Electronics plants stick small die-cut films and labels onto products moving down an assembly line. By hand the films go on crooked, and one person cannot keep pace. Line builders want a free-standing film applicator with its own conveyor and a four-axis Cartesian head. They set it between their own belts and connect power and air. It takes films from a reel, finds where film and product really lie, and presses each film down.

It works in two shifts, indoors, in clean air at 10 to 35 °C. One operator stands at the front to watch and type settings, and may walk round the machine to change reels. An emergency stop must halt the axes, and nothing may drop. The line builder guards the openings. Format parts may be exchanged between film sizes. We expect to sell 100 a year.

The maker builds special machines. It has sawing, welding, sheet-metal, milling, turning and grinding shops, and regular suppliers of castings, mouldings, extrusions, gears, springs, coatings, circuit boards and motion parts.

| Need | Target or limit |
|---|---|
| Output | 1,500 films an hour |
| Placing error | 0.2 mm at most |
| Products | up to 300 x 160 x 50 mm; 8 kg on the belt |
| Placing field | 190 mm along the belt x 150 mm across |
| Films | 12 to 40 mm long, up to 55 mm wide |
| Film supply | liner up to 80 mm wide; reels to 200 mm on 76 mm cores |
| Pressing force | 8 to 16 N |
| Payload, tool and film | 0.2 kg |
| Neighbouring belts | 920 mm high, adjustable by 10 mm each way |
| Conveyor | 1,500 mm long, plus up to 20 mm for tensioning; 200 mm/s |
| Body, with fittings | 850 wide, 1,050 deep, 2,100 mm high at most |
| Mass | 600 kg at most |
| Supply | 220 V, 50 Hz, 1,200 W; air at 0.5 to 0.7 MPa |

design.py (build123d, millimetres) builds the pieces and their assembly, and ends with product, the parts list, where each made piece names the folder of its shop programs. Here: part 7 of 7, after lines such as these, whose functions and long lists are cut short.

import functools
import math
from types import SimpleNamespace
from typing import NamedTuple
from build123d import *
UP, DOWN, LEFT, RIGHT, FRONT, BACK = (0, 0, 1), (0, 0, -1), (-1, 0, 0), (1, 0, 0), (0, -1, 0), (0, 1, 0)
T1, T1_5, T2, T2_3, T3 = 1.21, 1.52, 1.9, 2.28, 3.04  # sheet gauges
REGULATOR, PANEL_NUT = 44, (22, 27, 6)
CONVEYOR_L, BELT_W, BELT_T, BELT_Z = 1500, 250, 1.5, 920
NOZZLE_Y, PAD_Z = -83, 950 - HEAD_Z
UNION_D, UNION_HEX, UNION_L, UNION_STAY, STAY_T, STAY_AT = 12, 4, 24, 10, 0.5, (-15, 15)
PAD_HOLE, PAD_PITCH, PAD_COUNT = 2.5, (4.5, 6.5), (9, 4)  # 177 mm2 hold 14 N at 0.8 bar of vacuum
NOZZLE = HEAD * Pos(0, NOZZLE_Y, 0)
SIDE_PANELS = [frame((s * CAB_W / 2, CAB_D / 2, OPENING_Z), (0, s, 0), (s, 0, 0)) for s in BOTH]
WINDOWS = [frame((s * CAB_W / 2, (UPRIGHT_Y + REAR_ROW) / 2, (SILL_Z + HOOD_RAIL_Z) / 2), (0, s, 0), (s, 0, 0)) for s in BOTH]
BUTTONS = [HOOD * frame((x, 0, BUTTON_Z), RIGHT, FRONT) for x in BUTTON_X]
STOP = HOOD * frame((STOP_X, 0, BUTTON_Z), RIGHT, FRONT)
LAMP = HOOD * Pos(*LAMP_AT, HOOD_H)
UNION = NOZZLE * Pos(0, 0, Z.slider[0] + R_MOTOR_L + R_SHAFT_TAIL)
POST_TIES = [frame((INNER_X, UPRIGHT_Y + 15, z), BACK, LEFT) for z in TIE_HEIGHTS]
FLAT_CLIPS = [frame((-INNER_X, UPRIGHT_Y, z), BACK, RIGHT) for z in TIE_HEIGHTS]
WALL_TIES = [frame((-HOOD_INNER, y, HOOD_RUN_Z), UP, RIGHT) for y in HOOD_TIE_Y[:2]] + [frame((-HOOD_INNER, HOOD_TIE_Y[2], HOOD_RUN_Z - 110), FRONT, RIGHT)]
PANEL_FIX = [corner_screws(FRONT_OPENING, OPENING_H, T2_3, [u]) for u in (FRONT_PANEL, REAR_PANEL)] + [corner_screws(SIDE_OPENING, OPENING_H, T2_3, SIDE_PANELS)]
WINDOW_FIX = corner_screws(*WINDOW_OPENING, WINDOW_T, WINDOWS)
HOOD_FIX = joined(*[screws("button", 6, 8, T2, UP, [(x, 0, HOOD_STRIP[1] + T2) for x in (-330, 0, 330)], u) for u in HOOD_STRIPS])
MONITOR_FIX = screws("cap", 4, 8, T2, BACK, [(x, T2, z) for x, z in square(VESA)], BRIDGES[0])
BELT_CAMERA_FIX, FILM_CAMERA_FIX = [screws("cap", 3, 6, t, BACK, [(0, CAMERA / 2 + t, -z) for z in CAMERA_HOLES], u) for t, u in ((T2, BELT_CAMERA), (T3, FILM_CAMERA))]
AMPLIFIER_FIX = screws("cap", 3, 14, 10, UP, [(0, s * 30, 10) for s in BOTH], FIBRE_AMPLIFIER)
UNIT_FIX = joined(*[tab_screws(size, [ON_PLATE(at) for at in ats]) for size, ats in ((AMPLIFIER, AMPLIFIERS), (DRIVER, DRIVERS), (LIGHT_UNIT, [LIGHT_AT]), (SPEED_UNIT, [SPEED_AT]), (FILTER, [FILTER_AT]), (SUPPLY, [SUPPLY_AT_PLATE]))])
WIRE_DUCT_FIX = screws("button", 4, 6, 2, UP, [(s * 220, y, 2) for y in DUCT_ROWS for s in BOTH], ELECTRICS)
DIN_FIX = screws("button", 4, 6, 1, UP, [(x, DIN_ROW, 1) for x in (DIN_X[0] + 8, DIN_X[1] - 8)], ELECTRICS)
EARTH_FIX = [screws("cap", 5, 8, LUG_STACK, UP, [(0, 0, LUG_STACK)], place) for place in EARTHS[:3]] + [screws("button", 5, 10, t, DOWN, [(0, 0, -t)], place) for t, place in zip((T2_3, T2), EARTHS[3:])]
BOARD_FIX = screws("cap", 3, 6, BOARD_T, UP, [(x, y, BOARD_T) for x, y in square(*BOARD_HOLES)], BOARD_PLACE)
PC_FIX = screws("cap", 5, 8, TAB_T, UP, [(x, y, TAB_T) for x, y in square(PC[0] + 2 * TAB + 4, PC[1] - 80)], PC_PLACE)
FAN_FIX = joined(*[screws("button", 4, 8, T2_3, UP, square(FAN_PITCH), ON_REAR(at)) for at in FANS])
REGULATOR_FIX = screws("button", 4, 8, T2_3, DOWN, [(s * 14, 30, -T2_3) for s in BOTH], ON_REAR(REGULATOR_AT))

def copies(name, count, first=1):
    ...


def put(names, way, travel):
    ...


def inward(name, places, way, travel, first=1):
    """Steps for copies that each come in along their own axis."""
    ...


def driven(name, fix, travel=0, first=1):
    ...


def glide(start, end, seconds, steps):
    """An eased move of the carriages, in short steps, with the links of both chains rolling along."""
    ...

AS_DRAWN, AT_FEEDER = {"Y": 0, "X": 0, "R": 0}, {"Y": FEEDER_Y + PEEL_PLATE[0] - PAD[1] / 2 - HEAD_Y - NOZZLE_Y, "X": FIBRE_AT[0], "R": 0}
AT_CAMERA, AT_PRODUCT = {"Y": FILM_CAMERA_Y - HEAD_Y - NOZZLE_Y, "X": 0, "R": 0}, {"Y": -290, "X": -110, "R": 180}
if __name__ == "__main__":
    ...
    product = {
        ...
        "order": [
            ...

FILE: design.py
            put(["Mains filter-1"], FRONT, 40),
            put(["Power supply-1"], FRONT, 40),
            *driven("Unit screw", UNIT_FIX),
            put([*copies("Wire duct", 2)], FRONT, 40),
            *driven("Wire duct screw", WIRE_DUCT_FIX),
            put(["DIN rail-1"], FRONT, 40),
            *driven("DIN rail screw", DIN_FIX),
            put(["Breaker-1"], FRONT, 30),
            put(["Contactor-1"], FRONT, 30),
            put(["Contactor-2"], FRONT, 30),
            put(["Safety relay-1"], FRONT, 30),
            put(["Terminal blocks-1"], FRONT, 30),
            put(["Mains terminals-1"], FRONT, 30),
            put(["Guard terminals-1"], FRONT, 30),
            put(["Earth lock washer-3"], FRONT, 10),
            put(["Earth lug-3"], FRONT, 10),
            *driven("Earth stud", EARTH_FIX[0], first=3),
            put([*copies("Board standoff", 4)], FRONT, 20),
            put(["Output board-1"], FRONT, 20),
            *driven("Board screw", BOARD_FIX),
            put(["PC-1"], BACK, 520),
            *driven("PC screw", PC_FIX),
            put(["Fibre amplifier-1"], LEFT, 15),
            *driven("Fibre amplifier screw", AMPLIFIER_FIX),
            *inward("Upright cable tie", POST_TIES, UP, 10),
            *inward("Upright cable clip", FLAT_CLIPS, UP, 10),
            # hood
            *inward("Side window", WINDOWS, UP, 30),
            *driven("Window screw with nylon patch", WINDOW_FIX),
            {"group": "hood", "steps": [
                put(["Hood skin-1"], UP, 10),
                put([*copies("Hood bridge", 2)], LEFT, 800),
                put(["Hood side-1"], LEFT, 20),
                put(["Hood side-2"], RIGHT, 20),
                put(["Monitor screen-1", "Monitor-1"], FRONT, 60),
                *driven("Monitor screw", MONITOR_FIX, 35),
                put(["Camera-2"], FRONT, 30),
                *driven("Belt camera screw", BELT_CAMERA_FIX, 35),
                put(["Ring light-2"], DOWN, 30),
                put([*copies("Push button", 3)], FRONT, 50),
                put(["Stop button mushroom-1", "Stop button case-1"], FRONT, 60),
                put(["Signal lamp lens-1", "Signal lamp body-1"], UP, 30),
                *inward("Panel nut", [p * Pos(0, 0, -T2 - PANEL_NUT[2]) for p in (*BUTTONS, STOP, LAMP)], DOWN, 50),
                *driven("Earth screw", EARTH_FIX[4]),
                put(["Earth lock washer-4"], BACK, 10),
                put(["Earth lug-4"], BACK, 10),
                put(["Earth nut-1"], BACK, 10),
                *inward("Hood cable tie", WALL_TIES, UP, 10),
                *[{"put": copies("Hood cable tie", 2, first), "path": [[0, 0, 10], [0, 70, 0], [0, 0, -250]]} for first in (4, 6)],
            ]},
            put(["@hood"], UP, 80),
            *driven("Hood screw", HOOD_FIX),
            # panels
            put([*copies("Tube plug", 2)], BACK, 20),
            {"group": "rear panel", "steps": [
                put(["Rear panel-1"], BACK, 10),
                put([*copies("Fan", 2)], FRONT, 30),
                *driven("Fan screw", FAN_FIX),
                put(["Isolator-1"], BACK, 70),
                put(["Mains inlet-1"], BACK, 30),
                put([*copies("Panel nut", 2, 6)], FRONT, 70),
                put(["Hose grommet-1"], BACK, 10),
                put(["Filter regulator-1"], BACK, 30),
                *driven("Regulator screw", REGULATOR_FIX),
                *driven("Earth screw", EARTH_FIX[3], first=2),
                put(["Earth lock washer-5"], FRONT, 10),
                put(["Earth lug-5"], FRONT, 10),
                put(["Earth nut-2"], FRONT, 10),
            ]},
            put(["@rear panel"], BACK, 90),
            *driven("Rear panel screw", PANEL_FIX[1]),
            put(["Front panel-1"], FRONT, 30),
            *driven("Front panel screw", PANEL_FIX[0]),
            *inward("Side panel", SIDE_PANELS, UP, 30),
            *driven("Side panel screw", PANEL_FIX[2]),
        ],
        "show": [
            {"move": {"drive roller": 540, "draw roller": -120}, "seconds": 0.8},
            *glide(AS_DRAWN, AT_FEEDER, 0.2, 1),
            {"move": {"Z": -18}, "seconds": 0.4},
            {"move": {"Z": 35}, "seconds": 0.4},
            *glide(AT_FEEDER, AT_CAMERA, 0.6, 4),
            *glide(AT_CAMERA, AT_PRODUCT, 1.2, 9),
            {"move": {"Z": -28}, "seconds": 0.5},
            {"move": {"Z": 35}, "seconds": 0.4},
            *glide({**AT_PRODUCT, "drive roller": 540}, {**AS_DRAWN, "drive roller": 1260}, 1.4, 11),
            {"move": {"Z": 0}, "seconds": 0.3},
        ],
        "carries": [{"on": ["Belt bed-1"], "newtons": 100}, {"on": ["Drawer tray-1"], "newtons": 100}],
        "spec": {"grams": 600000, "size": [CONVEYOR_L, None, None], "volts": 220, "watts": 1200,
                 "flows": [{"of": "air", "bar": 0.8, "in": tuple((UNION * Pos(0, 0, UNION_L - 4)).position),  # 0.8 bar of vacuum
                            "out": tuple((NOZZLE * Pos(0, PAD_PITCH[1] / 2, PAD_Z + 1)).position), "bore": 1.5}]},
    }
